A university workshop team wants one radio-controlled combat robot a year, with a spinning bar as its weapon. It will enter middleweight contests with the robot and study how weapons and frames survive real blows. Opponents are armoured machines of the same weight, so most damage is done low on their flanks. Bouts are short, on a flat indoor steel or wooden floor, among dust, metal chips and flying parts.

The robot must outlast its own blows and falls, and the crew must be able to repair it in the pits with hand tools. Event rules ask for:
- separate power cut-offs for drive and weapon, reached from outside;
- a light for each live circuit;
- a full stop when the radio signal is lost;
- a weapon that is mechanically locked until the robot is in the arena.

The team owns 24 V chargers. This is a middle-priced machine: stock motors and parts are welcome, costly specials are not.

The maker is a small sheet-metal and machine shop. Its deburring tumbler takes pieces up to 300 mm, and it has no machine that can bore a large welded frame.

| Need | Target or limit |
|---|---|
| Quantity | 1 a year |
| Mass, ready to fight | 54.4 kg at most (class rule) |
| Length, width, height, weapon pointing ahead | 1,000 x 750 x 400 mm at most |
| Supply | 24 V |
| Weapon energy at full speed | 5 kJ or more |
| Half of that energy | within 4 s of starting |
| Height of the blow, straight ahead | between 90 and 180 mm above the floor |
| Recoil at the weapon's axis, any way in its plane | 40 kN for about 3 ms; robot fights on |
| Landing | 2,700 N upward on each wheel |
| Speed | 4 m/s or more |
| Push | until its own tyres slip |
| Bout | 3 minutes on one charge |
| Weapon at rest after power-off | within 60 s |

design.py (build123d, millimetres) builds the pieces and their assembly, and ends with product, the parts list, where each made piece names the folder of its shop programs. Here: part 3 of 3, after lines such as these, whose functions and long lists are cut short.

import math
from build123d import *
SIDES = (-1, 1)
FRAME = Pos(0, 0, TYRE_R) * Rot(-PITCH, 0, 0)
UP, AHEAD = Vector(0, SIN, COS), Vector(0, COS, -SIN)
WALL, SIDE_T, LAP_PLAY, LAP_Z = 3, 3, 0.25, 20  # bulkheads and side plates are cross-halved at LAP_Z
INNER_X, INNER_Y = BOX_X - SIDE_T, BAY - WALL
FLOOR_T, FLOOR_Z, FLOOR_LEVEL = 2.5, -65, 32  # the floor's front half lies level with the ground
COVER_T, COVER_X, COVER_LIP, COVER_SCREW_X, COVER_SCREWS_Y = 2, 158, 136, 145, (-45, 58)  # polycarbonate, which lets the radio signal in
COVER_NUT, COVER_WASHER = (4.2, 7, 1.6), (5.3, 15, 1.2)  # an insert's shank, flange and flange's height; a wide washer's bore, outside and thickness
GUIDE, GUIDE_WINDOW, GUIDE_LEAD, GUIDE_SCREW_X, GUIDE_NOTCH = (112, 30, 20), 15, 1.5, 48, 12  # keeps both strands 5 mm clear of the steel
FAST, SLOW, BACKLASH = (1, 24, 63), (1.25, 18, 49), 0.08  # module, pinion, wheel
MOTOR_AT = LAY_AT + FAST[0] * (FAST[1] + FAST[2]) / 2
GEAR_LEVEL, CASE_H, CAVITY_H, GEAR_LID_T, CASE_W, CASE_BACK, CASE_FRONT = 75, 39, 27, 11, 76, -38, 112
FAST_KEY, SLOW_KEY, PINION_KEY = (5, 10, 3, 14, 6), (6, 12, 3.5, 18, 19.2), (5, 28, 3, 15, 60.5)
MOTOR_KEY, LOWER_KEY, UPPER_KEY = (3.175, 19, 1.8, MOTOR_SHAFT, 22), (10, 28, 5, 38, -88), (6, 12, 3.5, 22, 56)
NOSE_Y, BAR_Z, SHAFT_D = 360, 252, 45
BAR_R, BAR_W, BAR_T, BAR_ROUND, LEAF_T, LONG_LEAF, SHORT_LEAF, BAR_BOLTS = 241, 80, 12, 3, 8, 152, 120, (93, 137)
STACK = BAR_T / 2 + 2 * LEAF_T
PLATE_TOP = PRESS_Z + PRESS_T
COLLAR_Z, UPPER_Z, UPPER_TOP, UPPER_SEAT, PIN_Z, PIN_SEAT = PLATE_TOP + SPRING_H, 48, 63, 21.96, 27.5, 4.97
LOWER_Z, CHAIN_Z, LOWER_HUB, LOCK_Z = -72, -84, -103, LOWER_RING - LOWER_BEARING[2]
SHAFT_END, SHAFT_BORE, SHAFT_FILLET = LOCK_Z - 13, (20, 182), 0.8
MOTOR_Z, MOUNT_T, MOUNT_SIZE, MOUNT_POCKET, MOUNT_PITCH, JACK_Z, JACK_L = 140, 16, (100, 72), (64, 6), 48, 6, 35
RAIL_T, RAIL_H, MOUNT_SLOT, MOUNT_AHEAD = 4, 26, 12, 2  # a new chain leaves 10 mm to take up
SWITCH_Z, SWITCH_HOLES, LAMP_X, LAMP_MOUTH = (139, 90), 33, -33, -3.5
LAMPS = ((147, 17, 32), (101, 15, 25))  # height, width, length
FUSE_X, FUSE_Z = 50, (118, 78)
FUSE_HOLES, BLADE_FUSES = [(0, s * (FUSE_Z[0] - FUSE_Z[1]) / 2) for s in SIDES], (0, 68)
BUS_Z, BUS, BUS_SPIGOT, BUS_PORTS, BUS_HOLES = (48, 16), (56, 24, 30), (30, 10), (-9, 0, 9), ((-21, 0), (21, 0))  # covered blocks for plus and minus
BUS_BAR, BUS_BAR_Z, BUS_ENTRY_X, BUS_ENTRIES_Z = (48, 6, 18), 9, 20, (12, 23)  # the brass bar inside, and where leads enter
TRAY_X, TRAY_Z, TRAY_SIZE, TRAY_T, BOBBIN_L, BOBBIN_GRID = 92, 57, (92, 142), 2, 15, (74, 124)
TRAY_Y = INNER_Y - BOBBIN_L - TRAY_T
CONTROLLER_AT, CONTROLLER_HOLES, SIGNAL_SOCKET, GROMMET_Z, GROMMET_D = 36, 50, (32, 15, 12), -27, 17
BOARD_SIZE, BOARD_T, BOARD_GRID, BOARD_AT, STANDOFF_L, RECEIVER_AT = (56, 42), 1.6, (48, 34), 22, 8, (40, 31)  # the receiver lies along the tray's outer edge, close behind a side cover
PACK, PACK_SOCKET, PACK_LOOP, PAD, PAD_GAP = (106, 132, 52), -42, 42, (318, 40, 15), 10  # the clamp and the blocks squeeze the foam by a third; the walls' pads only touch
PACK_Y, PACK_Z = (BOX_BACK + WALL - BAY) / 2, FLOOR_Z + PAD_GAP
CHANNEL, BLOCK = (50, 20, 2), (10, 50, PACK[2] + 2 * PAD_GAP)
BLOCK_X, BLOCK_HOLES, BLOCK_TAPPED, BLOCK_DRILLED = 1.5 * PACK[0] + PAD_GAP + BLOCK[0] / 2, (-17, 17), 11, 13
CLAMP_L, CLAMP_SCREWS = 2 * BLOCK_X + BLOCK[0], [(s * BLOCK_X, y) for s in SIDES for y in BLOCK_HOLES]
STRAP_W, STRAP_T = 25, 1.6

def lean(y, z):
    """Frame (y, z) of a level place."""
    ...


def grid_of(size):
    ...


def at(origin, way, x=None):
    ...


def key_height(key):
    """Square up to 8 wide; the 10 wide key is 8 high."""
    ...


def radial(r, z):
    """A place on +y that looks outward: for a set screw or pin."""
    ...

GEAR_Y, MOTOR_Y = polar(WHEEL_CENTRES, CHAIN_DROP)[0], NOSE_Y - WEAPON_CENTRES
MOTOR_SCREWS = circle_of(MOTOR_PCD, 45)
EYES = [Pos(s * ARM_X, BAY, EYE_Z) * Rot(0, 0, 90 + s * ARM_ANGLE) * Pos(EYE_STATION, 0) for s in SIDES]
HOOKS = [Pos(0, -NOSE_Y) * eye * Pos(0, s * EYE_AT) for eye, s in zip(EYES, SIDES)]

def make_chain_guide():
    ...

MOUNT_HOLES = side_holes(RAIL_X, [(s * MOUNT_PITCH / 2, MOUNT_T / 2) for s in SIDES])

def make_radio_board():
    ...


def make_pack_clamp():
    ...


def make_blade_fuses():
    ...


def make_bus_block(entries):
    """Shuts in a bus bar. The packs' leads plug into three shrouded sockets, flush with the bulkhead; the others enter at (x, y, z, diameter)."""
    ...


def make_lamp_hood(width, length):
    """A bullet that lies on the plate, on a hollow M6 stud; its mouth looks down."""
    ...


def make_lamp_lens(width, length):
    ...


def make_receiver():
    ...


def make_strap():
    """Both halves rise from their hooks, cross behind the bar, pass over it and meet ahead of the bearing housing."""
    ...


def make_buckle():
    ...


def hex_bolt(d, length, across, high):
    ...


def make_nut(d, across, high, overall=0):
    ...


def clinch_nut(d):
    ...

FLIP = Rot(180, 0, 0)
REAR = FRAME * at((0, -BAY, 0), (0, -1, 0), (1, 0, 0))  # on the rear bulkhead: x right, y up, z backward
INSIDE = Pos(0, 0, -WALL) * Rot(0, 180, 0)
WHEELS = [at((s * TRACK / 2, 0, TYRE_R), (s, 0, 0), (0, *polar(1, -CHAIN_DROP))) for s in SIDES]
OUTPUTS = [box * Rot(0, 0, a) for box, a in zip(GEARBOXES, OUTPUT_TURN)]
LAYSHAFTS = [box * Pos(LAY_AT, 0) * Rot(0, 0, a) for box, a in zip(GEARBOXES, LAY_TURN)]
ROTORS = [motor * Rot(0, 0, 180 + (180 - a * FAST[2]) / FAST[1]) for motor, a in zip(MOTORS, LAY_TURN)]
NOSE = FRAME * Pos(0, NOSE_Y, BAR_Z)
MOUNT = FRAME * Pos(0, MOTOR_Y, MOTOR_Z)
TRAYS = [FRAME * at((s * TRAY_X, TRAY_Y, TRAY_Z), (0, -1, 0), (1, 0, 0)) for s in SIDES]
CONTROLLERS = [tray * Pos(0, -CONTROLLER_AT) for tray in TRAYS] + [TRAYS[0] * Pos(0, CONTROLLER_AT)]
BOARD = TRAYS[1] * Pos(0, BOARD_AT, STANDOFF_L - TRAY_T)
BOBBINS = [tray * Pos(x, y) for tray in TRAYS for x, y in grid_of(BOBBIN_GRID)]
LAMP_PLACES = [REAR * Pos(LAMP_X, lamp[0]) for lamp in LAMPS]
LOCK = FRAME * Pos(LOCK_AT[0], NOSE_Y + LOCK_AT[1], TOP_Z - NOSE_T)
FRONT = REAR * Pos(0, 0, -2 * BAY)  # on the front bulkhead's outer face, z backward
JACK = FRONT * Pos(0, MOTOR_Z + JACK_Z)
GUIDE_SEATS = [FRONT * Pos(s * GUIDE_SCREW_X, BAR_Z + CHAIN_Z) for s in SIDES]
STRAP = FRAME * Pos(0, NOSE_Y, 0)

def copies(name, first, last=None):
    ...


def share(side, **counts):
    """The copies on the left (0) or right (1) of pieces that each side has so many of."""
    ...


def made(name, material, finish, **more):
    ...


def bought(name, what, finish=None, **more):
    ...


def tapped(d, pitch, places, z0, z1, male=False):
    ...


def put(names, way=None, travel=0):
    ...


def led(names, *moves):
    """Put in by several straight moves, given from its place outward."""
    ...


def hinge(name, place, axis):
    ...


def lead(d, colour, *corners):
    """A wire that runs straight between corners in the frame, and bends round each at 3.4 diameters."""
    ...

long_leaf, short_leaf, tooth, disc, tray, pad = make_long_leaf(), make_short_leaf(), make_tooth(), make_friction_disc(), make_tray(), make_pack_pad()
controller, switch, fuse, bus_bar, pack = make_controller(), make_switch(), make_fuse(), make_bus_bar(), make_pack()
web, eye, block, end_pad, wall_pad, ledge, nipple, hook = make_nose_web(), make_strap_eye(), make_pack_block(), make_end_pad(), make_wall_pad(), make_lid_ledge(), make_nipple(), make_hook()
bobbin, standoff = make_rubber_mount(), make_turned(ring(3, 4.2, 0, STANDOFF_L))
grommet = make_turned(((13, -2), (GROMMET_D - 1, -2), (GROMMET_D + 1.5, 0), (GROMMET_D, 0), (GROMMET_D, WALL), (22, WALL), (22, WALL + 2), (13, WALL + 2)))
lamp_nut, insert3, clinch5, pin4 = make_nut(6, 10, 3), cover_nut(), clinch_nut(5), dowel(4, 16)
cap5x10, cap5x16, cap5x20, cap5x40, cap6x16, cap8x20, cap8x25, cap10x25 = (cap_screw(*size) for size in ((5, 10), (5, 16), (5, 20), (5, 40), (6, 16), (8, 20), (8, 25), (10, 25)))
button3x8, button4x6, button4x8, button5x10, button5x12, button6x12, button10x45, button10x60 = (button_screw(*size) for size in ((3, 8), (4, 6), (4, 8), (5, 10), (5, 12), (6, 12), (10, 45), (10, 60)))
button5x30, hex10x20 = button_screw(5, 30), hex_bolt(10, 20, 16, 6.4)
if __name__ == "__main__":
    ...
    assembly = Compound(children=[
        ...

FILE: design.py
        *[MOUNT * hole * Pos(0, 0, RAIL_T + 1.6) * cap8x20 for hole in MOUNT_HOLES],  # Mount screw
        MOUNT * at((0, MOUNT_SIZE[1] / 2 + JACK_L, JACK_Z), (0, 1, 0), (1, 0, 0)) * hex_bolt(6, JACK_L, 10, 4),  # Jack screw-1
        JACK * Pos(0, 0, WALL) * clinch_nut(6),  # Jack nut-1
        JACK * FLIP * make_nut(6, 10, 5.2),  # Jack lock nut-1
        FRONT * Pos(0, BAR_Z + CHAIN_Z, -GUIDE[2]) * make_chain_guide(),  # Chain guide-1
        *[seat * Pos(0, 0, WALL) * clinch5 for seat in GUIDE_SEATS],  # Guide nut
        *[seat * Pos(0, 0, -GUIDE[2]) * FLIP * button5x30 for seat in GUIDE_SEATS],  # Guide screw

        *[REAR * Pos(0, z) * INSIDE * switch for z in SWITCH_Z],  # Main switch
        *[REAR * Pos(s * SWITCH_HOLES / 2, z) * button6x12 for z in SWITCH_Z for s in SIDES],  # Switch screw
        REAR * Pos(-FUSE_X, sum(FUSE_Z) / 2) * INSIDE * fuse,  # Drive fuse-1
        REAR * Pos(FUSE_X, sum(FUSE_Z) / 2) * INSIDE * fuse,  # Weapon fuse-1
        *[REAR * Pos(s * FUSE_X, FUSE_Z[0]) * button4x8 for s in SIDES],  # Upper fuse screw
        *[REAR * Pos(s * FUSE_X, FUSE_Z[1]) * button4x8 for s in SIDES],  # Lower fuse screw
        REAR * Pos(*BLADE_FUSES) * INSIDE * make_blade_fuses(),  # Blade fuses-1
        LAMP_PLACES[0] * make_lamp_hood(*LAMPS[0][1:]),  # Green lamp-1
        LAMP_PLACES[0] * make_lamp_lens(*LAMPS[0][1:]),  # Green lens-1
        LAMP_PLACES[1] * make_lamp_hood(*LAMPS[1][1:]),  # Blue lamp-1
        LAMP_PLACES[1] * make_lamp_lens(*LAMPS[1][1:]),  # Blue lens-1
        *[place * INSIDE * lamp_nut for place in LAMP_PLACES],  # Lamp nut
        REAR * Pos(0, BUS_Z[0]) * INSIDE * make_bus_block([(s * BUS_ENTRY_X, BUS_BAR[1] / 2, BUS_ENTRIES_Z[1], 8.5) for s in SIDES]),  # Plus block-1
        REAR * Pos(0, BUS_Z[1]) * INSIDE * make_bus_block([(s * BUS_BAR[0] / 2, 0, z, 8.5) for s in SIDES for z in BUS_ENTRIES_Z]),  # Minus block-1
        *[REAR * Pos(0, z) * INSIDE * bus_bar for z in BUS_Z],  # Bus bar
        *[REAR * Pos(x, z) * button4x8 for z in BUS_Z for x, _ in BUS_HOLES],  # Bus screw
        *[FRONT * Pos(s * TRAY_X, GROMMET_Z) * grommet for s in SIDES],  # Grommet
        *[place * Pos(0, 0, -TRAY_T) * tray for place in TRAYS],  # Tray
        *[place * Pos(0, 0, -TRAY_T - BOBBIN_L) * bobbin for place in BOBBINS],  # Rubber mount
        *[place * button4x6 for place in BOBBINS],  # Tray screw
        *[place * Pos(0, 0, -TRAY_T - BOBBIN_L - WALL) * FLIP * button4x8 for place in BOBBINS],  # Rubber mount screw
        *[place * controller for place in CONTROLLERS[:2]],  # Drive controller
        CONTROLLERS[2] * controller,  # Weapon controller-1
        *[place * Pos(0, s * CONTROLLER_HOLES / 2, -TRAY_T) * FLIP * button4x8 for place in CONTROLLERS for s in SIDES],  # Controller screw

        *[BOARD * Pos(x, y, -STANDOFF_L) * standoff for x, y in grid_of(BOARD_GRID)],  # Standoff
        BOARD * make_radio_board(),  # Radio board-1
        *[BOARD * Pos(x, y, BOARD_T) * button3x8 for x, y in grid_of(BOARD_GRID)],  # Board screw
        TRAYS[1] * Pos(*RECEIVER_AT) * Rot(0, 0, 90) * make_receiver(),  # Receiver-1
        *[FRAME * Pos(k * PACK[0], PACK_Y, PACK_Z) * pack for k in (-1, 0, 1)],  # Battery pack
        *[FRAME * Pos(0, PACK_Y + s * PAD[1], FLOOR_Z) * pad for s in SIDES],  # Pack pad
        FRAME * Pos(0, PACK_Y, FLOOR_Z + BLOCK[2]) * FLIP * pad,  # Pack pad-3
        *[FRAME * at((0, PACK_Y + s * (PACK[1] / 2 + PAD_GAP), PACK_Z + PACK[2] / 2), (0, -s, 0), (1, 0, 0)) * wall_pad for s in SIDES],  # Wall pad
        *[FRAME * Pos(s * BLOCK_X, PACK_Y, FLOOR_Z) * block for s in SIDES],  # Pack block
        *[FRAME * at((s * (BLOCK_X - BLOCK[0] / 2), PACK_Y, PACK_Z + PACK[2] / 2), (-s, 0, 0), (0, 1, 0)) * end_pad for s in SIDES],  # End pad
        FRAME * Pos(0, PACK_Y, FLOOR_Z + BLOCK[2]) * make_pack_clamp(),  # Pack clamp-1
        *[FRAME * Pos(x, PACK_Y + y, FLOOR_Z - FLOOR_T) * FLIP * button5x12 for x, y in CLAMP_SCREWS],  # Block screw
        *[FRAME * Pos(x, PACK_Y + y, FLOOR_Z + BLOCK[2] + CHANNEL[2]) * button5x10 for x, y in CLAMP_SCREWS],  # Clamp screw
        *[FRAME * place * Rot(90 - 90 * s, 0, 0) * eye for place, s in zip(EYES, SIDES)],  # Strap eye
        STRAP * make_strap(),  # Strap-1
        *[STRAP * place * hook for place in HOOKS],  # Hook
        STRAP * Pos(-64, 20, BAR_Z + STACK + STRAP_T + 0.25) * make_buckle(),  # Buckle-1
    ])

    STEEL, ALLOY, GEAR, ALU, SHEET = "structural steel S355", "alloy steel 42CrMo4", "case-hardening steel 16MnCr5", "aluminium 6061-T6", "aluminium 5052-H32"
    BARE, DARK, BRIGHT = "mild steel", "blackened steel", "aluminium"
    HANDS = ((0, "left", -1), (1, "right", 1))
    DRIVE_UNIT = "brushed magnet motor 24 V 2200 W, 76 x 102, 254 rpm/V, shaft 12.7"
    WEAPON_UNIT = "brushed magnet motor 24 V 3400 W, 76 x 170, 206 rpm/V, shaft 12.7"
    STRAP_UNIT, BUS_UNIT = "tie-down strap 25 mm with cam buckle and two hooks", "covered terminal block 48 V 400 A, one brass bus bar with three keyed sockets"
    UPPER_UNIT, LOWER_UNIT = "sealed and greased spherical roller bearing BS2-2209-2RS 45x85x28", "sealed and greased spherical roller bearing BS2-2206-2RS 30x62x25"
    CONTROLLER_THREADS = tapped(4, 0.7, [(0, s * CONTROLLER_HOLES / 2) for s in SIDES], 0, 9)

    pieces = {}
    for piece in (
        *[made(name, STEEL, BARE) for name in ("Side plate", "Rear bulkhead", "Front bulkhead", "Rear wall", "Nose pan", "Lug", "Axle rib", "Brace", "Axle boss", "Motor rail", "Nose boss", "Keel", "Top plate", "Nose arm", "Nose web", "Lid ledge")],
        made("Strap eye", STEEL, "black paint"),
        *[made(name, SHEET, BRIGHT) for name in ("Floor", "Tray", "Perforated lid")],
        made("Side cover", "PC", "#b4b8bc plastic"),
        *[made(name, ALU, BRIGHT) for name in ("Hub", "Rim", "Gear case", "Gear lid", "Motor mount", "Pack clamp", "Pack block", "Bearing block")],
        made("Bearing housing", ALU, "#1e50b4 paint"),
        *[made(name, "aluminium 7075-T6", BRIGHT) for name in ("Wheel sprocket", "Bearing spacer", "Long leaf", "Short leaf")],
        *[made(name, ALLOY, BARE) for name in ("Axle", "Output shaft")],
        *[made(name, GEAR, BARE) for name in ("Layshaft", "Fast wheel", "Slow wheel", "Motor pinion")],
        *[made(name, "steel C45", BARE) for name in ("Weapon pinion", "Pressure plate")],
        *[made(name, "phosphor bronze", "bronze") for name in ("Axle spacer", "Bar bush")],
        *[made(name, "HDPE", "white plastic") for name in ("Skid", "Chain guide")],
        made("Bar", "wear steel 450 HB", BARE),
        made("Tooth", ALLOY, "#e02a14 paint"),
        made("Weapon shaft", ALLOY, BARE, threads=tapped(30, 1.5, [(0, 0)], PLATE_TOP + 2.5, UPPER_Z, True) + tapped(30, 1.5, [(0, 0)], SHAFT_END, LOCK_Z - 2, True)),
        made("Clutch collar", "aluminium 7075-T6", "#1e50b4 paint", threads=tapped(30, 1.5, [(0, 0)], COLLAR_Z - 1.5, UPPER_Z - 1)),
        made("Upper sprocket", "aluminium 7075-T6", "dark grey anodised aluminium"),
        *[made(name, "aluminium 7075-T6", "grey anodised aluminium") for name in ("Lower sprocket", "Drive pinion")],
        made("Friction disc", "phenolic laminate", "brown plastic"),
        *[made(name, "foam", "#b5524a plastic") for name in ("Pack pad", "End pad", "Wall pad")],
        made("Radio board", "FR4", "green plastic"),
        *[bought(name, what) for what, names in {
            "ISO4017 M10x140": ["Skid bolt"], "ISO7040 M8": ["Sprocket nut"], "ISO7040 M10": ["Skid nut", "Bar nut"], "ISO7040 M16": ["Axle nut", "Wheel nut"],
            "ISO4035 M6": ["Lamp nut"], "ISO4032 M6": ["Jack lock nut"], "CLINCH M5": ["Pan nut", "Guide nut"], "CLINCH M6": ["Jack nut"], "STANDOFF M3x8": ["Standoff"],
            "ISO7089 M6": ["Gearbox washer"], "ISO7089 M8": ["Mount washer"], "ISO2338 4x16": ["Case dowel"], "ISO2338 5x12": ["Drive pin"], "ISO7380 M3x8": ["Top screw", "Board screw"],
            "ISO4762 M5x10": ["Lid screw"], "ISO4762 M5x16": ["Drive motor screw"], "ISO4762 M5x20": ["Weapon motor screw"], "ISO4762 M5x40": ["Case screw"], "ISO4762 M6x16": ["Gearbox screw"],
            "ISO4762 M8x20": ["Mount screw", "Keel screw"], "ISO4762 M8x25": ["Rim screw", "Sprocket screw"], "ISO4762 M10x25": ["Tooth screw"],  # cap screws are of class 12.9
            "ISO4017 M6x35": ["Jack screw"], "ISO4017 M10x20": ["Housing screw"], "ISO4017 M12x50": ["Lock bolt"], "ISO7380 M5x30": ["Guide screw"], "ISO4026 M6x6": ["Lower sprocket screw"],
            "ISO7380 M4x6": ["Tray screw"], "ISO7380 M4x8": ["Rubber mount screw", "Controller screw", "Bus screw"], "ISO7380 M5x12": ["Block screw"],
            "ISO7380 M5x10": ["Floor screw", "Cover screw", "Clamp screw"], "ISO7380 M6x12": ["Switch screw"], "ISO7380 M10x45": ["Outer bar bolt"], "ISO7380 M10x60": ["Inner bar bolt"],
            "ISO4026 M4x4": ["Motor pinion screw"], "ISO4026 M5x6": ["Drive pinion screw"], "ISO4026 M5x10": ["Weapon pinion screw"], "ISO4026 M6x20": ["Collar screw", "Upper sprocket screw"],
            "BEARING 6004": ["Wheel bearing inner", "Wheel bearing outer"], "BEARING 6003": ["Output bearing inner", "Output bearing outer"],
            "BEARING 6001": ["Tail bearing inner", "Tail bearing outer"], "BEARING 6000": ["Layshaft bearing inner", "Layshaft bearing outer"]}.items() for name in names],
        *[bought(name, f"parallel key {key[0]} x {key_height(key)} x {key[1]}", BARE, material="steel C45") for name, key in (
            ("Motor key", MOTOR_KEY), ("Layshaft key", FAST_KEY), ("Output key", SLOW_KEY), ("Drive pinion key", PINION_KEY), ("Lower key", LOWER_KEY), ("Upper key", UPPER_KEY))],
        bought("Upper fuse screw", "ISO7380 M4x8", "#3c78c8 paint"),
        bought("Lower fuse screw", "ISO7380 M4x8", DARK),
        bought("Tyre", "foam-filled tyre 200 x 75 for a 4 inch rim", "#3a3a3a rubber", material="rubber NR", grams=1050),
        bought("Drive chain", "roller chain ANSI 35, 70 links", BARE, material="steel C45", grams=220),
        bought("Weapon chain", "roller chain ANSI 35, 94 links", DARK, material="steel C45", grams=295),
        bought("Drive motor", DRIVE_UNIT, "black paint", material="mild steel S235", grams=1100, threads=tapped(5, 0.8, MOTOR_SCREWS, 0, -13)),
        bought("Drive rotor", DRIVE_UNIT, BARE, material="steel C45", grams=600),
        bought("Weapon motor", WEAPON_UNIT, "black paint", material="mild steel S235", grams=1900, threads=tapped(5, 0.8, MOTOR_SCREWS, 0, -13)),
        bought("Weapon rotor", WEAPON_UNIT, BARE, material="steel C45", grams=1200),
        *[bought(name, unit, BARE, material="bearing steel 100Cr6", grams=grams) for name, unit, grams in (
            ("Upper bearing inner", UPPER_UNIT, 210), ("Upper bearing outer", UPPER_UNIT, 450), ("Lower bearing inner", LOWER_UNIT, 105), ("Lower bearing outer", LOWER_UNIT, 235))],
        bought("Tooth dowel", "hardened pull dowel ISO 8735 12 x 40", BARE, material="bearing steel 100Cr6", grams=32),
        bought("Tooth washer", "serrated safety washer S10, 10.5 x 16 x 1", DARK, material="spring steel", grams=1),
        bought("Axle washer", "hardened wedge-lock washer M16, 17 x 25.4 x 3.4", "zinc steel", material="steel C45", grams=7),
        bought("Cover washer", "large washer ISO 7093 M5, 5.3 x 15 x 1.2", "zinc steel", material="steel DC01", grams=1.5),
        bought("Cover nut", "flanged, barbed press-in insert M3 for 2 mm plastic sheet", "brass", material="brass C360", grams=0.5, threads=tapped(3, 0.5, [(0, 0)], -COVER_T, COVER_NUT[2])),
        bought("Grease nipple", "grease nipple DIN 71412 A M6", "zinc steel", material="free-cutting steel 11SMnPb30", grams=3, threads=tapped(6, 1, [(0, 0)], 0, -5.5, True)),
        *[bought(name, "TIG filler ER70S-6, as laid", "steel", material=STEEL, grams=grams) for name, grams in (("Top bead", 54), ("Wall bead", 36))],
        bought("Shaft nut", "self-locking slotted nut GUK M30x1.5", "zinc steel", material="steel C45", grams=55, threads=tapped(30, 1.5, [(0, 0)], 0, 10)),
        bought("Disc spring", "disc spring DIN 2093 C71, 71 x 36 x 2, free height 4.6", DARK, material="spring steel", grams=46),
        bought("Main switch", "hex-key power switch 48 V 250 A with terminal cover", "white plastic", material="PA6", grams=60, threads=tapped(6, 1, [(s * SWITCH_HOLES / 2, 0) for s in SIDES], 0, 12)),
        *[bought(name, f"MIDI fuse 32 V {amps} A in its covered holder", "black plastic", material="PA6-GF30", grams=45, threads=tapped(4, 0.7, FUSE_HOLES, 0, 9))
          for name, amps in (("Drive fuse", 100), ("Weapon fuse", 125))],
        bought("Blade fuses", "holder with two mini blade fuses 32 V 2 A", "black plastic", material="PA6", grams=12),
        *[bought(f"{colour} lamp", f"hooded LED lamp {colour.lower()} 3 V 20 mA", finish, material="zinc", grams=14, threads=tapped(6, 1, [(0, 0)], 0, -9, True))
          for colour, finish in (("Green", "black paint"), ("Blue", "chrome"))],
        *[bought(f"{colour} lens", f"hooded LED lamp {colour.lower()} 3 V 20 mA", finish, material="PC", grams=1) for colour, finish in (("Green", "#3cf078 plastic"), ("Blue", "#6e78ff plastic"))],
        *[bought(name, BUS_UNIT, f"{colour} plastic", material="PA6-GF30", grams=36, threads=tapped(4, 0.7, BUS_HOLES, 0, 6)) for name, colour in (("Plus block", "red"), ("Minus block", "black"))],
        bought("Bus bar", BUS_UNIT, "brass", material="brass C360", grams=44),
        bought("Grommet", "cable grommet 13 x 17", "black rubber", material="rubber EPDM", grams=2),
        bought("Rubber mount", "anti-vibration mount 15 x 15, M4 both ends", "black rubber", material="rubber NR", grams=6,
               threads=tapped(4, 0.7, [(0, 0)], 0, 6) + tapped(4, 0.7, [(0, 0)], BOBBIN_L, BOBBIN_L - 6)),
        bought("Drive controller", "current-limiting reversing speed controller 24 V 120 A, set to 45 A, with fan and failsafe", "black plastic", material="ABS", grams=130, threads=CONTROLLER_THREADS),
        bought("Weapon controller", "current-limiting speed controller 24 V 200 A for 3 s, then 70 A, with stall cut-out, fan and failsafe", "black plastic", material="ABS", grams=190, threads=CONTROLLER_THREADS),
        bought("Receiver", "2.4 GHz radio receiver 5 V 50 mA, 6 channels with failsafe", "dark grey plastic", material="ABS", grams=20),
        bought("Battery pack", "NiCd battery pack 24 V 3.6 Ah, 100 A peak, with 80 A fusible link", "#2a62b8 plastic", material="PVC", grams=1700),
        bought("Strap", STRAP_UNIT, "#1e5ad2 fabric", material="webbing", grams=25, flexible=True),
        bought("Hook", STRAP_UNIT, "black paint", material="steel DC01", grams=16),
        bought("Buckle", STRAP_UNIT, "zinc steel", material="zinc", grams=45),
    ):
        pieces.update(piece)
    for name in ("Switch screw", "Lid screw", "Sprocket screw", "Inner bar bolt", "Outer bar bolt", "Lock bolt"):
        pieces[name]["finish"] = "zinc steel"

    bodies = {
        "frame": ["Side plate-1"],
        "bar": ["Weapon shaft-1", "Lower key-1", "Lower sprocket-1", "Shaft nut-1", "Bar-1", "Bar bush-1", "Drive pin-1", "Pressure plate-1", "Disc spring-1", "Clutch collar-1", "Collar screw-1",
                "Upper key-1", "Upper sprocket-1", "Upper sprocket screw-1", "Lower sprocket screw-1", "Upper bearing inner-1", "Lower bearing inner-1",
                *share(0, Friction_disc=2, Long_leaf=2, Short_leaf=2, Inner_bar_bolt=2, Outer_bar_bolt=2, Bar_nut=4, Tooth=2, Tooth_dowel=4, Tooth_washer=4, Tooth_screw=4)],
        "weapon motor": ["Weapon rotor-1", "Motor key-3", "Weapon pinion-1", "Weapon pinion screw-1"],
        "strap": ["Strap-1", "Buckle-1"], "left hook": ["Hook-1"], "right hook": ["Hook-2"],
        "lock": ["Lock bolt-1"],
    }
    # The lock bolt holds the bar until the robot is armed. With its buckle eased, the strap's tails swing off the eyes, and it lifts off whole
    UNLOCKED, UNHOOKED = -8400, 14
    joints = [{**hinge("bar", NOSE, UP), "after": {"lock": UNLOCKED}}, hinge("weapon motor", MOUNT, UP),
              {"name": "lock", "type": "screw", "on": "frame", "moves": "lock", "at": list(LOCK.position), "axis": list(UP), "pitch": 1.75, "range": [-10400, 0], "comes_out": True},
              {"name": "strap", "type": "slide", "on": "frame", "moves": "strap", "at": list(NOSE.position), "axis": list(UP), "range": [0, 170], "loose": True,
               "after": {f"{hand} tail": UNHOOKED for _, hand, _ in HANDS}}]
    joints += [{"name": f"{hand} tail", "type": "hinge", "on": "strap", "moves": f"{hand} hook", "at": list((STRAP * Pos(0, -85, 210)).position), "axis": list(UP * -s),
                "range": [0, UNHOOKED], "flexes": "Strap-1"} for _, hand, s in HANDS]
    couples = [{"follows": "weapon motor", "drive": "bar", "between": ["Weapon pinion-1", "Lower sprocket-1"], "belt": "Weapon chain-1"}]
    # Bar: 0.0464 N m/A x 2 x 0.9, at 70 A and at the controller's 200 A; 2470 rpm.
    drives = [{"joint": "bar", "by": ["Weapon motor-1", "Weapon rotor-1"], "rated": 5.8, "peak": 16.5, "speed": 14800}]
    for k, hand, s in HANDS:
        n = k + 1
        bodies[f"{hand} wheel"] = share(k, Hub=1, Wheel_bearing_outer=2, Rim=2, Tyre=1, Rim_screw=4, Wheel_sprocket=1, Sprocket_screw=4, Sprocket_nut=4)
        bodies[f"{hand} output"] = share(k, Output_shaft=1, Output_key=1, Slow_wheel=1, Output_bearing_inner=1, Tail_bearing_inner=1, Drive_pinion_key=1, Drive_pinion=1, Drive_pinion_screw=1)
        bodies[f"{hand} layshaft"] = share(k, Layshaft=1, Layshaft_key=1, Fast_wheel=1, Layshaft_bearing_inner=2)
        bodies[f"{hand} motor"] = share(k, Drive_rotor=1, Motor_key=1, Motor_pinion=1, Motor_pinion_screw=1)
        joints += [hinge(f"{hand} {name}", places[k], (1, 0, 0)) for name, places in (("wheel", WHEELS), ("output", OUTPUTS), ("layshaft", LAYSHAFTS), ("motor", ROTORS))]
        couples += [{"follows": f"{hand} output", "drive": f"{hand} wheel", "between": [f"Drive pinion-{n}", f"Wheel sprocket-{n}"], "belt": f"Drive chain-{n}"},
                    {"follows": f"{hand} layshaft", "drive": f"{hand} output", "ratio": -SLOW[2] / SLOW[1], "between": [f"Layshaft-{n}", f"Slow wheel-{n}"]},
                    {"follows": f"{hand} motor", "drive": f"{hand} layshaft", "ratio": -FAST[2] / FAST[1], "between": [f"Motor pinion-{n}", f"Fast wheel-{n}"]}]
        # Wheel: 0.0376 N m/A x 14.3 x 0.9, at 42 A for a bout and at the controller's 45 A, which keeps the nose down (it lifts at 24 N m); 427 rpm, 4.5 m/s.
        drives.append({"joint": f"{hand} wheel", "by": [f"Drive motor-{n}", f"Drive rotor-{n}"], "rated": 20, "peak": 21.8, "speed": 2560})

    # All welds are TIG. Screws without a lock nut are set in medium thread locker; the collar's set screw has a brass tip.
    # The side covers' eight screws go in dry, with a nylon patch, which spares the polycarbonate.
    # The nose is welded on a mandrel through the boss's bore and a dummy of the bearing block. Only the two beads that stand out are drawn
    SIDE_LUGS = [copies("Lug", 1 + 3 * k, 3 + 3 * k) + copies("Lug", 7 + k) + copies("Lug", 9 + 2 * k, 10 + 2 * k) + copies("Lug", 13 + k) for k in (0, 1)]
    BULKHEADS = ["Rear bulkhead-1", "Front bulkhead-1"]
    joins = [["Lug-15", "Rear wall-1", "weld"], ["Lug-16", "Rear bulkhead-1", "weld"], ["Nose pan-1", "Front bulkhead-1", "weld"], *[["Top plate-1", plate, "weld"] for plate in BULKHEADS],
             ["Top bead-1", "Rear bulkhead-1", "weld"], ["Wall bead-1", "Rear wall-1", "weld"], *[[name, "Rear bulkhead-1", "weld"] for name in copies("Lid ledge", 1, 2)],
             *[[nut, "Front bulkhead-1", "press"] for nut in ("Jack nut-1", *copies("Guide nut", 1, 2))],
             *[[nut, "Nose pan-1", "press"] for nut in copies("Pan nut", 1, 4)], *[[pillar, "Tray-2", "press"] for pillar in copies("Standoff", 1, 4)],
             ["Receiver-1", "Tray-2", "glue"], ["Blade fuses-1", "Rear bulkhead-1", "glue"],  # double-sided foam tape
             *[[name, "Floor-1", "glue"] for name in copies("Pack pad", 1, 2)], ["Pack pad-3", "Pack clamp-1", "glue"], ["Wall pad-1", "Rear wall-1", "glue"], ["Wall pad-2", "Rear bulkhead-1", "glue"],
             ["Bar bush-1", "Bar-1", "press"], ["Upper bearing outer-1", "Bearing housing-1", "press"], ["Lower bearing outer-1", "Bearing block-1", "press"],
             *[[name, "Weapon shaft-1", "press"] for name in ("Drive pin-1", "Upper bearing inner-1", "Lower bearing inner-1", "Lower sprocket-1")]]
    for k, hand, s in HANDS:
        n = k + 1
        joins += [[f"Side plate-{n}", other, "weld"] for other in (*SIDE_LUGS[k], *BULKHEADS, "Rear wall-1", "Nose pan-1", f"Axle rib-{n}", f"Axle boss-{n}")]
        joins += [[f"{name}-{n}", plate, "weld"] for name in ("Axle rib", "Brace", "Motor rail") for plate in BULKHEADS]
        joins += [*[[f"{name}-{n}", f"Axle rib-{n}", "weld"] for name in ("Axle boss", "Brace")], *[[f"Nose arm-{n}", other, "weld"] for other in ("Front bulkhead-1", "Nose boss-1", f"Strap eye-{n}")]]
        joins += [[f"{name}-{n}", other, "weld"] for name in ("Keel", "Nose web") for other in ("Nose pan-1", "Nose boss-1")]
        joins += [[f"Nose web-{n}", f"Keel-{n}", "weld"], [f"End pad-{n}", f"Pack block-{n}", "glue"]]
        joins += [[a, b, "press"] for names, b in (
            (share(k, Cover_nut=2), f"Side cover-{n}"), (share(k, Wheel_bearing_outer=2), f"Hub-{n}"), (share(k, Tooth_dowel=2), f"Tooth-{n}"),
            (share(k, Case_dowel=2), f"Gear lid-{n}"),
            (share(k, Fast_wheel=1, Layshaft_bearing_inner=2), f"Layshaft-{n}"), (share(k, Slow_wheel=1, Output_bearing_inner=1, Tail_bearing_inner=1), f"Output shaft-{n}")) for a in names]
        joins += [[f"Tyre-{n}", half, "press"] for half in share(k, Rim=2)] + [[f"Grommet-{n}", "Front bulkhead-1", "snap"]]

    X, Y, Z = Vector(1, 0, 0), Vector(0, 1, 0), Vector(0, 0, 1)
    way_of = lambda place: (place * Pos(0, 0, 1)).position - place.position
    order = [put(copies("Side plate", 1, 2)), *[put(SIDE_LUGS[k], X * -s, 30) for k, _, s in HANDS],
             {"group": "front bulkhead", "steps": [put("Front bulkhead-1"), put(["Jack nut-1", *copies("Guide nut", 1, 2)], -AHEAD, 10)]}, put("@front bulkhead", UP, 180),
             put("Rear bulkhead-1", UP, 180), put("Lug-16", -UP, 20), put(copies("Lid ledge", 1, 2), -AHEAD, 15),
             *[led(f"Axle rib-{k + 1}", X * -s * 40, -UP * 130) for k, _, s in HANDS], put(copies("Motor rail", 1, 2), -UP, 230), *[put(f"Axle boss-{k + 1}", X * s, 70) for k, _, s in HANDS],
             put(copies("Brace", 1, 2), UP, 160),
             {"group": "rear wall", "steps": [put("Rear wall-1"), put("Lug-15", AHEAD, 20), put("Wall bead-1", -AHEAD, 10)]}, put("@rear wall", -AHEAD, 40),
             {"group": "pan", "steps": [put("Nose pan-1"), led(copies("Pan nut", 1, 4), Z * 10, -Y * 200)]}, put("@pan", Y, 200),
             put(copies("Keel", 1, 2), Y, 20), *[put(f"Nose web-{k + 1}", X * s, 140) for k, _, s in HANDS],
             put(copies("Nose arm", 1, 2), UP, 50), put("Top plate-1", UP, 30), put("Top bead-1", -AHEAD, 10), put("Nose boss-1", UP, 30), put(copies("Strap eye", 1, 2), UP, 40),
             *[step for k, _, s in HANDS for step in (put(f"Axle-{k + 1}", X * s, 100), put(f"Axle washer-{2 * k + 1}", X * -s, 35), put(f"Axle nut-{k + 1}", X * -s, 30))],
             put("Chain guide-1", AHEAD, 20), put(copies("Guide screw", 1, 2), AHEAD, 35),
             led([*copies("Main switch", 1, 2), "Drive fuse-1", "Weapon fuse-1"], AHEAD * 20, -UP * 240), put(share(0, Switch_screw=4, Upper_fuse_screw=2, Lower_fuse_screw=2), -AHEAD, 20),
             put(["Green lamp-1", "Green lens-1"], -AHEAD, 20), put(["Blue lamp-1", "Blue lens-1"], -AHEAD, 20), led(copies("Lamp nut", 1, 2), AHEAD * 45, -UP * 240),
             led("Blade fuses-1", AHEAD * 20, -UP * 180), led(copies("Grommet", 1, 2), -AHEAD * 12, -UP * 80),
             led(["Plus block-1", "Bus bar-1"], AHEAD * 20, -UP * 140), led(["Minus block-1", "Bus bar-2"], AHEAD * 20, -UP * 140), put(copies("Bus screw", 1, 4), -AHEAD, 20),
             {"group": "weapon drive", "steps": [put(["Weapon motor-1", "Weapon rotor-1"]), put("Motor mount-1", UP, 50), put(copies("Weapon motor screw", 1, 4), UP, 30),
                                                 put("Motor key-3", -AHEAD, 10), put("Weapon pinion-1", UP, 40), put("Weapon pinion screw-1", X, 25)]},
             put("@weapon drive", -UP, 260), *[led(share(k, **{name: 2}), X * s * 40, UP * 40, X * s * 240) for k, _, s in HANDS for name in ("Mount_washer", "Mount_screw")],
             {"group": "jack", "steps": [put("Jack screw-1"), put("Jack lock nut-1", -AHEAD, 30)]}, put("@jack", AHEAD, 40)]
    for k, hand, s in HANDS:
        n, out, mount_screws = k + 1, X * s, share(k, Rubber_mount_screw=4)
        fitted = [put(["Drive controller-1", "Weapon controller-1"], -AHEAD, 20), put(copies("Controller screw", 1, 2) + copies("Controller screw", 5, 6), AHEAD, 20)] if k == 0 else [
            put(copies("Standoff", 1, 4), AHEAD, 15), put("Drive controller-2", -AHEAD, 20), put(copies("Controller screw", 3, 4), AHEAD, 20),
            put("Radio board-1", -AHEAD, 20), put(copies("Board screw", 1, 4), -AHEAD, 20)]
        lay_bearings = [[f"Layshaft bearing inner-{2 * k + j}", f"Layshaft bearing outer-{2 * k + j}"] for j in (1, 2)]
        order += [
            {"group": f"{hand} tray", "steps": [put(f"Tray-{n}"), *fitted, put(share(k, Rubber_mount=4), AHEAD, 20), put(share(k, Tray_screw=4), -AHEAD, 50)]},
            led(f"@{hand} tray", -AHEAD * 4, -UP * 200), led(mount_screws[::2], AHEAD * 20, -Z * 100), led(mount_screws[1::2], AHEAD * 20, out * 300),
            {"group": f"{hand} layshaft", "steps": [put(f"Layshaft-{n}"), put(f"Layshaft key-{n}", way_of(LAYSHAFTS[k] * Rot(0, 90, 0)), 15), put(f"Fast wheel-{n}", -out, 25),
                                                    put(lay_bearings[0], -out, 15), put(lay_bearings[1], out, 15)]},
            {"group": f"{hand} output", "steps": [put(f"Output shaft-{n}"), put(f"Output key-{n}", way_of(OUTPUTS[k] * Rot(0, 90, 0)), 15), put(f"Slow wheel-{n}", -out, 40),
                                                  put(share(k, Tail_bearing_inner=1, Tail_bearing_outer=1), -out, 15), put(share(k, Output_bearing_inner=1, Output_bearing_outer=1), out, 60)]},
            {"group": f"{hand} gears", "steps": [put(f"@{hand} layshaft"), put(f"@{hand} output", -Y, 45)]},
            {"group": f"{hand} gear motor", "steps": [
                put(f"Gear lid-{n}"), put(f"Grease nipple-{n}", -out, 15), put(share(k, Case_dowel=2), out, 20), put(share(k, Drive_motor=1, Drive_rotor=1), -out, 40), put(share(k, Drive_motor_screw=4), out, 40),
                put(f"Motor key-{n}", way_of(ROTORS[k] * Rot(0, 90, 0)), 10), put(f"Motor pinion-{n}", out, 30), put(f"Motor pinion screw-{n}", way_of(ROTORS[k] * radial(0, 0)), 10),
                put(f"@{hand} gears", out, 50), put(f"Gear case-{n}", out, 90), put(share(k, Case_screw=4), out, 50)]},
            led(f"@{hand} gear motor", -out * 40.5, -UP * 130), put(share(k, Gearbox_washer=4), out, 20), put(share(k, Gearbox_screw=4), out, 30),
            put(f"Drive pinion key-{n}", way_of(OUTPUTS[k] * Rot(0, 90, 0)), 15), put(f"Drive pinion-{n}", out, 40), put(f"Drive pinion screw-{n}", way_of(OUTPUTS[k] * radial(0, 0)), 50)]
    order += [led("Receiver-1", -AHEAD * 55, UP * 80, X * 220)]
    for k, hand, s in HANDS:
        n, out = k + 1, X * s
        order += [
            put(f"Axle spacer-{n}", out, 130),
            {"group": f"{hand} wheel", "steps": [
                put(f"Hub-{n}"), put([f"Wheel bearing inner-{2 * k + 1}", f"Wheel bearing outer-{2 * k + 1}"], -out, 20), put(f"Bearing spacer-{n}", out, 80),
                put([f"Wheel bearing inner-{2 * k + 2}", f"Wheel bearing outer-{2 * k + 2}"], out, 20), put(f"Wheel sprocket-{n}", -out, 20), put(share(k, Sprocket_screw=4), -out, 35),
                *[led(nut, out * 16, way_of(WHEELS[k] * Rot(0, 0, 90 * j) * Rot(0, 90, 0)) * 60) for j, nut in enumerate(share(k, Sprocket_nut=4))],
                put(f"Rim-{2 * k + 1}", out, 60), put(f"Tyre-{n}", out, 80), put(f"Rim-{2 * k + 2}", out, 50), put(share(k, Rim_screw=4), out, 60)]},
            put(f"@{hand} wheel", out, 130), put(f"Axle washer-{2 * n}", out, 40), put(f"Wheel nut-{n}", out, 40), {"put": [f"Drive chain-{n}"], "in_place": "opened"}]
    from_below = -UP * 45, AHEAD * 150
    order += [
        {"group": "housing", "steps": [put("Bearing housing-1"), put(["Upper bearing inner-1", "Upper bearing outer-1"], UP, 40)]},
        {"group": "spindle", "steps": [put("Weapon shaft-1"), put("@housing", -UP, 140), put("Lower key-1", -AHEAD, 15), put("Lower sprocket-1", -UP, 100), put("Lower sprocket screw-1", X, 25)]},
        put("@spindle", UP, 130), put(copies("Housing screw", 1, 2), UP, 30),
        {"group": "block", "steps": [put("Bearing block-1"), put(["Lower bearing inner-1", "Lower bearing outer-1"], -UP, 35)]},
        led("@block", *from_below), led("Shaft nut-1", *from_below), *[put(share(k, Keel_screw=2), X * s, 30) for k, _, s in HANDS], {"put": ["Weapon chain-1"], "in_place": "opened"},
        put("Skid-1", -Z, 60), put("Skid bolt-1", X, 150), put("Skid nut-1", -X, 25),
        {"group": "bar", "steps": [put("Bar-1"), put("Bar bush-1", UP, 40), put("Long leaf-1", -UP, 30), put("Short leaf-1", -UP, 30), put("Long leaf-2", UP, 30), put("Short leaf-2", UP, 30),
                                   put(share(0, Inner_bar_bolt=2, Outer_bar_bolt=2), UP, 65), put(copies("Bar nut", 1, 4), -UP, 25),
                                   *[put(f"Tooth-{k + 1}", X * s, 50) for k, _, s in HANDS], *[put(copies(name, 1, 4), -UP, 45) for name in ("Tooth dowel", "Tooth washer", "Tooth screw")]]},
        put("Friction disc-1", UP, 95), put("@bar", UP, 110), put("Lock bolt-1", -UP, 55), put("Friction disc-2", UP, 50), put("Drive pin-1", -AHEAD, 20), put("Pressure plate-1", UP, 50), put("Disc spring-1", UP, 40),
        put("Clutch collar-1", UP, 40), put("Collar screw-1", X, 30), put("Upper key-1", -AHEAD, 10), put("Upper sprocket-1", UP, 25), put("Upper sprocket screw-1", X, 40),
        put("Wall pad-1", AHEAD, 15), put("Wall pad-2", -AHEAD, 15),
        {"group": "clamp", "steps": [put("Pack clamp-1"), put("Pack pad-3", -UP, 30)]},
        {"group": "floor", "steps": [put("Floor-1"), put(copies("Pack pad", 1, 2), UP, 20), put(copies("Pack block", 1, 2), UP, 20), put(copies("Block screw", 1, 4), -UP, 15),
                                     *[put(f"End pad-{k + 1}", X * -s, 20) for k, _, s in HANDS]]},
        put("@floor", -UP, 100), put(copies("Floor screw", 1, 6) + ["Floor screw-13"], -UP, 15), put(copies("Floor screw", 7, 12), -Z, 15),
        led("Battery pack-2", X * PACK[0], UP * 130), put(["Battery pack-1", "Battery pack-3"], UP, 130), led("@clamp", UP * 22, AHEAD * 35, UP * 90),
        *[led(share(k, Clamp_screw=2), UP * 25, X * -s * 30, UP * 70) for k, _, s in HANDS],
        led("Perforated lid-1", UP * 4, -AHEAD * 30, UP * 60), put(copies("Lid screw", 1, 3), UP, 20)]
    for k, hand, s in HANDS:
        order += [{"group": f"{hand} cover", "steps": [put(f"Side cover-{k + 1}"), put(share(k, Cover_nut=2), -UP, 10)]},
                  led(f"@{hand} cover", X * s * 25, UP * 40, X * s * 160), put(share(k, Cover_washer=2), UP, 15), put(share(k, Cover_screw=2, Top_screw=2), UP, 15)]
    order += [put(copies("Hook", 1, 2), -AHEAD, 30), {"put": ["Strap-1"], "in_place": "threaded"}, put("Buckle-1", UP, 20)]

    # Rails. Three 24 V packs in parallel, each behind its own 80 A link, plug into the covered plus and minus blocks by 8 AWG leads.
    # They give 100 A each for the 3 s of a spin-up under full drive, and sag to about 17 V meanwhile.
    # Drive rail, 90 A peak, 8 AWG: plus block, 100 A fuse, upper switch, both drive controllers; each gives its motor 45 A at most, in 10 AWG.
    # Weapon rail, 200 A for 3 s and 70 A lasting, 6 AWG: plus block, 125 A fuse, lower switch, weapon controller, weapon motor. The controller cuts out if the bar stands for 2 s.
    # Either switch cuts its own motors. Blocks, fuses, switches and motors are wired on the bench, under their covers; the leads' other ends are keyed plugs.
    # 5 V 0.5 A: from the drive rail by a blade fuse and the radio board's converter, to the receiver; its three pulse leads reach the controllers, which stop when the pulses do.
    # The 5 V lead has a JST VH plug and the lamps' leads have JST XH plugs, so neither fits the other's socket.
    # Lamps, 8 mA each: green from the drive rail and blue from the weapon rail, by the blade fuses and resistors on the radio board.
    # The plugs and the ties that bundle the leads aren't drawn
    HEAVY, MAINS, FEED, THIN = 8, 6.5, 5.5, 1.6  # 6, 8, 10 and 22 AWG, silicone
    (PLUS, MINUS), PIN_X = BUS_Z, TRAY_X + RECEIVER_AT[0]
    STUD_Y, PLUG_Y, PIN_Y, SIDE_Y, BLADE_Y = TRAY_Y - 30, TRAY_Y - STANDOFF_L + TRAY_T - BOARD_T, TRAY_Y - 18, TRAY_Y - SIGNAL_SOCKET[2], 14 - INNER_Y
    BAR_END, BAR_TOP, NEAR_Y, FAR_Y = BUS_BAR[0] / 2, PLUS + BUS_BAR[1] / 2, *(z - INNER_Y for z in BUS_ENTRIES_Z)
    cables = [
        *[lead(MAINS, colour, (k * PACK[0], PACK_Y + PACK_SOCKET + y, PACK_Z + PACK[2] + 12), (k * PACK[0], PACK_Y + PACK_SOCKET + y, over), (port + k * wide, -128, over), (port, -90, z), (port, BUS_BAR_Z - INNER_Y, z))
          for k, port in zip((-1, 0, 1), BUS_PORTS) for colour, y, over, z, wide in (("red", -8, 54, PLUS, 6), ("black", 2, 43, MINUS, 12))],
        *[lead(d, "red", (s * BUS_ENTRY_X, FAR_Y, BAR_TOP), (s * BUS_ENTRY_X, FAR_Y, 70), (s * 41, FAR_Y, 86)) for s, d in ((-1, MAINS), (1, HEAVY))],
        lead(MAINS, "red", (-41, -48, 114), (-20, -44, 137)),
        lead(HEAVY, "red", (41, -48, 114), (20, -44, 92)),
        lead(MAINS, "red", (20, -44, 139), (60, -32, 122), (106, -12, 48), (106, STUD_Y, 48)),
        lead(MAINS, "red", (0, -44, 129), (0, -33, 112), (0, -33, 68), (-106, -30, 48), (-106, STUD_Y, 48)),
        lead(HEAVY, "red", (-20, -43, 90), (-78, -14, 120), (-78, STUD_Y, 120)),
        *[lead(MAINS, "black", (s * BAR_END, FAR_Y, MINUS), (s * 70, FAR_Y, MINUS), (s * 78, -10, 48), (s * 78, STUD_Y, 48)) for s in SIDES],
        lead(HEAVY, "black", (-BAR_END, NEAR_Y, MINUS), (-110, NEAR_Y, MINUS), (-110, -46, 120), (-106, STUD_Y, 120)),
        lead(HEAVY, "yellow", (-78, STUD_Y, 66), (-76, 4, 66), (-56, -12, 40), (-56, MOTOR_Y - 16, -35), (-6, MOTOR_Y - 16, -35)),
        lead(HEAVY, "blue", (-106, STUD_Y, 66), (-92, -12, 66), (-92, -12, -44), (-44, MOTOR_Y + 10, -42), (-6, MOTOR_Y + 16, -35)),
        *[lead(FEED, colour, (s * (TRAY_X + 14 * j), STUD_Y + 2, -6), (s * (TRAY_X + 10 * j), STUD_Y + 2, GROMMET_Z - 3), (s * (TRAY_X + 3 * j), 62, GROMMET_Z), (s * (TRAY_X + 3 * j), 88 + 3 * j, GROMMET_Z),
               (s * 24, *lean(160, GEAR_LEVEL + 16 * j)), (s * 24, *lean(GEAR_Y + MOTOR_AT, GEAR_LEVEL + 16 * j))) for s in SIDES for j, colour in ((-1, "yellow"), (1, "blue"))],
        lead(THIN, "red", (12, -44, 129), (12, -40, 112), (12, -35, 100), (6, -35, 65), (6, BLADE_Y, 65)),
        lead(THIN, "orange", (-14, -44, 80), (-14, -44, 65), (-14, BLADE_Y, 65)),
        lead(THIN, "red", (12, BLADE_Y, 65), (12, -44, 65), (50, -36, 64), (89.5, 4, 64), (89.5, PLUG_Y, 64)),
        lead(THIN, "black", (BAR_END, NEAR_Y, MINUS), (40, NEAR_Y, MINUS), (50, -58, 30), (88, -24, 52), (92, 10, 64), (92, PLUG_Y, 64)),
        lead(THIN, "orange", (-7, BLADE_Y, 65), (-7, -44, 65), (10, -42, 72), (50, -32, 70), (84, -4, 68), (94.5, 14, 67), (94.5, 32, 64), (94.5, PLUG_Y, 64)),
        *[lead(THIN, colour, (TRAY_X + x, PLUG_Y, 94), (TRAY_X + x, 22 + x, 94), (PIN_X - x, 22 + x, 94), (PIN_X - x, PIN_Y, 94)) for x, colour in ((-2, "red"), (2, "black"))],
        *[lead(THIN, colour, (LAMP_X - j, -66, lamp[0]), (LAMP_X - j, -57, lamp[0]), *[(x + dx * j, y, z + 1.25 * j) for x, y, z, dx in way], (70, 10, plug + 1.25 * j), (70, PLUG_Y, plug + 1.25 * j))
          for lamp, plug, way in ((LAMPS[0], 84, ((-20, -57, 164, -1), (76, -57, 164, 1), (76, -44, 86, 1))),
                                  (LAMPS[1], 74, ((-20, -57, 114, -1), (31, -60, 114, 1), (31, -60, 64, 1), (66, -60, 64, -1), (66, -44, 78, -1))))
          for j, colour in ((-1, "black"), (1, "red"))],
        lead(2.4, "white", (PIN_X, PIN_Y, 70), (PIN_X, 22, 70), (135, 22, 36), (135, SIDE_Y, 36), (124, SIDE_Y, 36)),
        *[lead(2.4, "white", (PIN_X, PIN_Y, start), (PIN_X, 14, start), (80, 14, start + 32), (48, 31, via), (38, 67, z), (-38, 67, z), (-44, SIDE_Y, z), (-60, SIDE_Y, z)) for start, via, z in ((86, 118, 108), (78, 96, 36))],
    ]

    product = {
        "name": "Eugene, middleweight combat robot with a spinning bar",
        "yearly": 1,
        "pieces": pieces, "bodies": bodies, "joins": joins, "joints": joints, "couples": couples, "drives": drives, "cables": cables, "order": order,
        "rolls": {"along": [0, 1, 0], "wheels": [["left wheel", "Tyre-1"], ["right wheel", "Tyre-2"]]},
        "tools": [{"on": "Tooth-2", "at": list((NOSE * Pos(BAR_R, 0)).position), "payload_kg": 0}],
        "show": [{"light": True, "seconds": 0.3}, {"move": {"left tail": UNHOOKED, "right tail": UNHOOKED}, "seconds": 0.3}, {"move": {"strap": 170}, "seconds": 0.6}, {"move": {"lock": UNLOCKED}, "seconds": 0.7}, {"move": {"bar": 540}, "seconds": 1.2},
                 {"move": {"bar": 2340, "roll": 450}, "seconds": 2, "steady": True}, {"move": {"bar": 3960, "roll": 0}, "seconds": 1.8, "steady": True}],
        # Estimates: just under the middleweight limit of 54.4 kg; a hit's recoil in the bar's plane, 130 N s in 3 ms, which only the robot's inertia opposes; the clutch's slip; a landing of 10 g on the wheels.
        "spec": {"grams": 54000, "volts": 24, "loads": [{"on": "Weapon shaft-1", "newtons": 40000, "way": [1, 0, 0], "at": list(NOSE.position)}, {"joint": "bar", "newton_metres": 60},
                                                        *[{"on": f"Hub-{n}", "newtons": 2700, "way": [0, 0, 1]} for n in (1, 2)]]},
    }
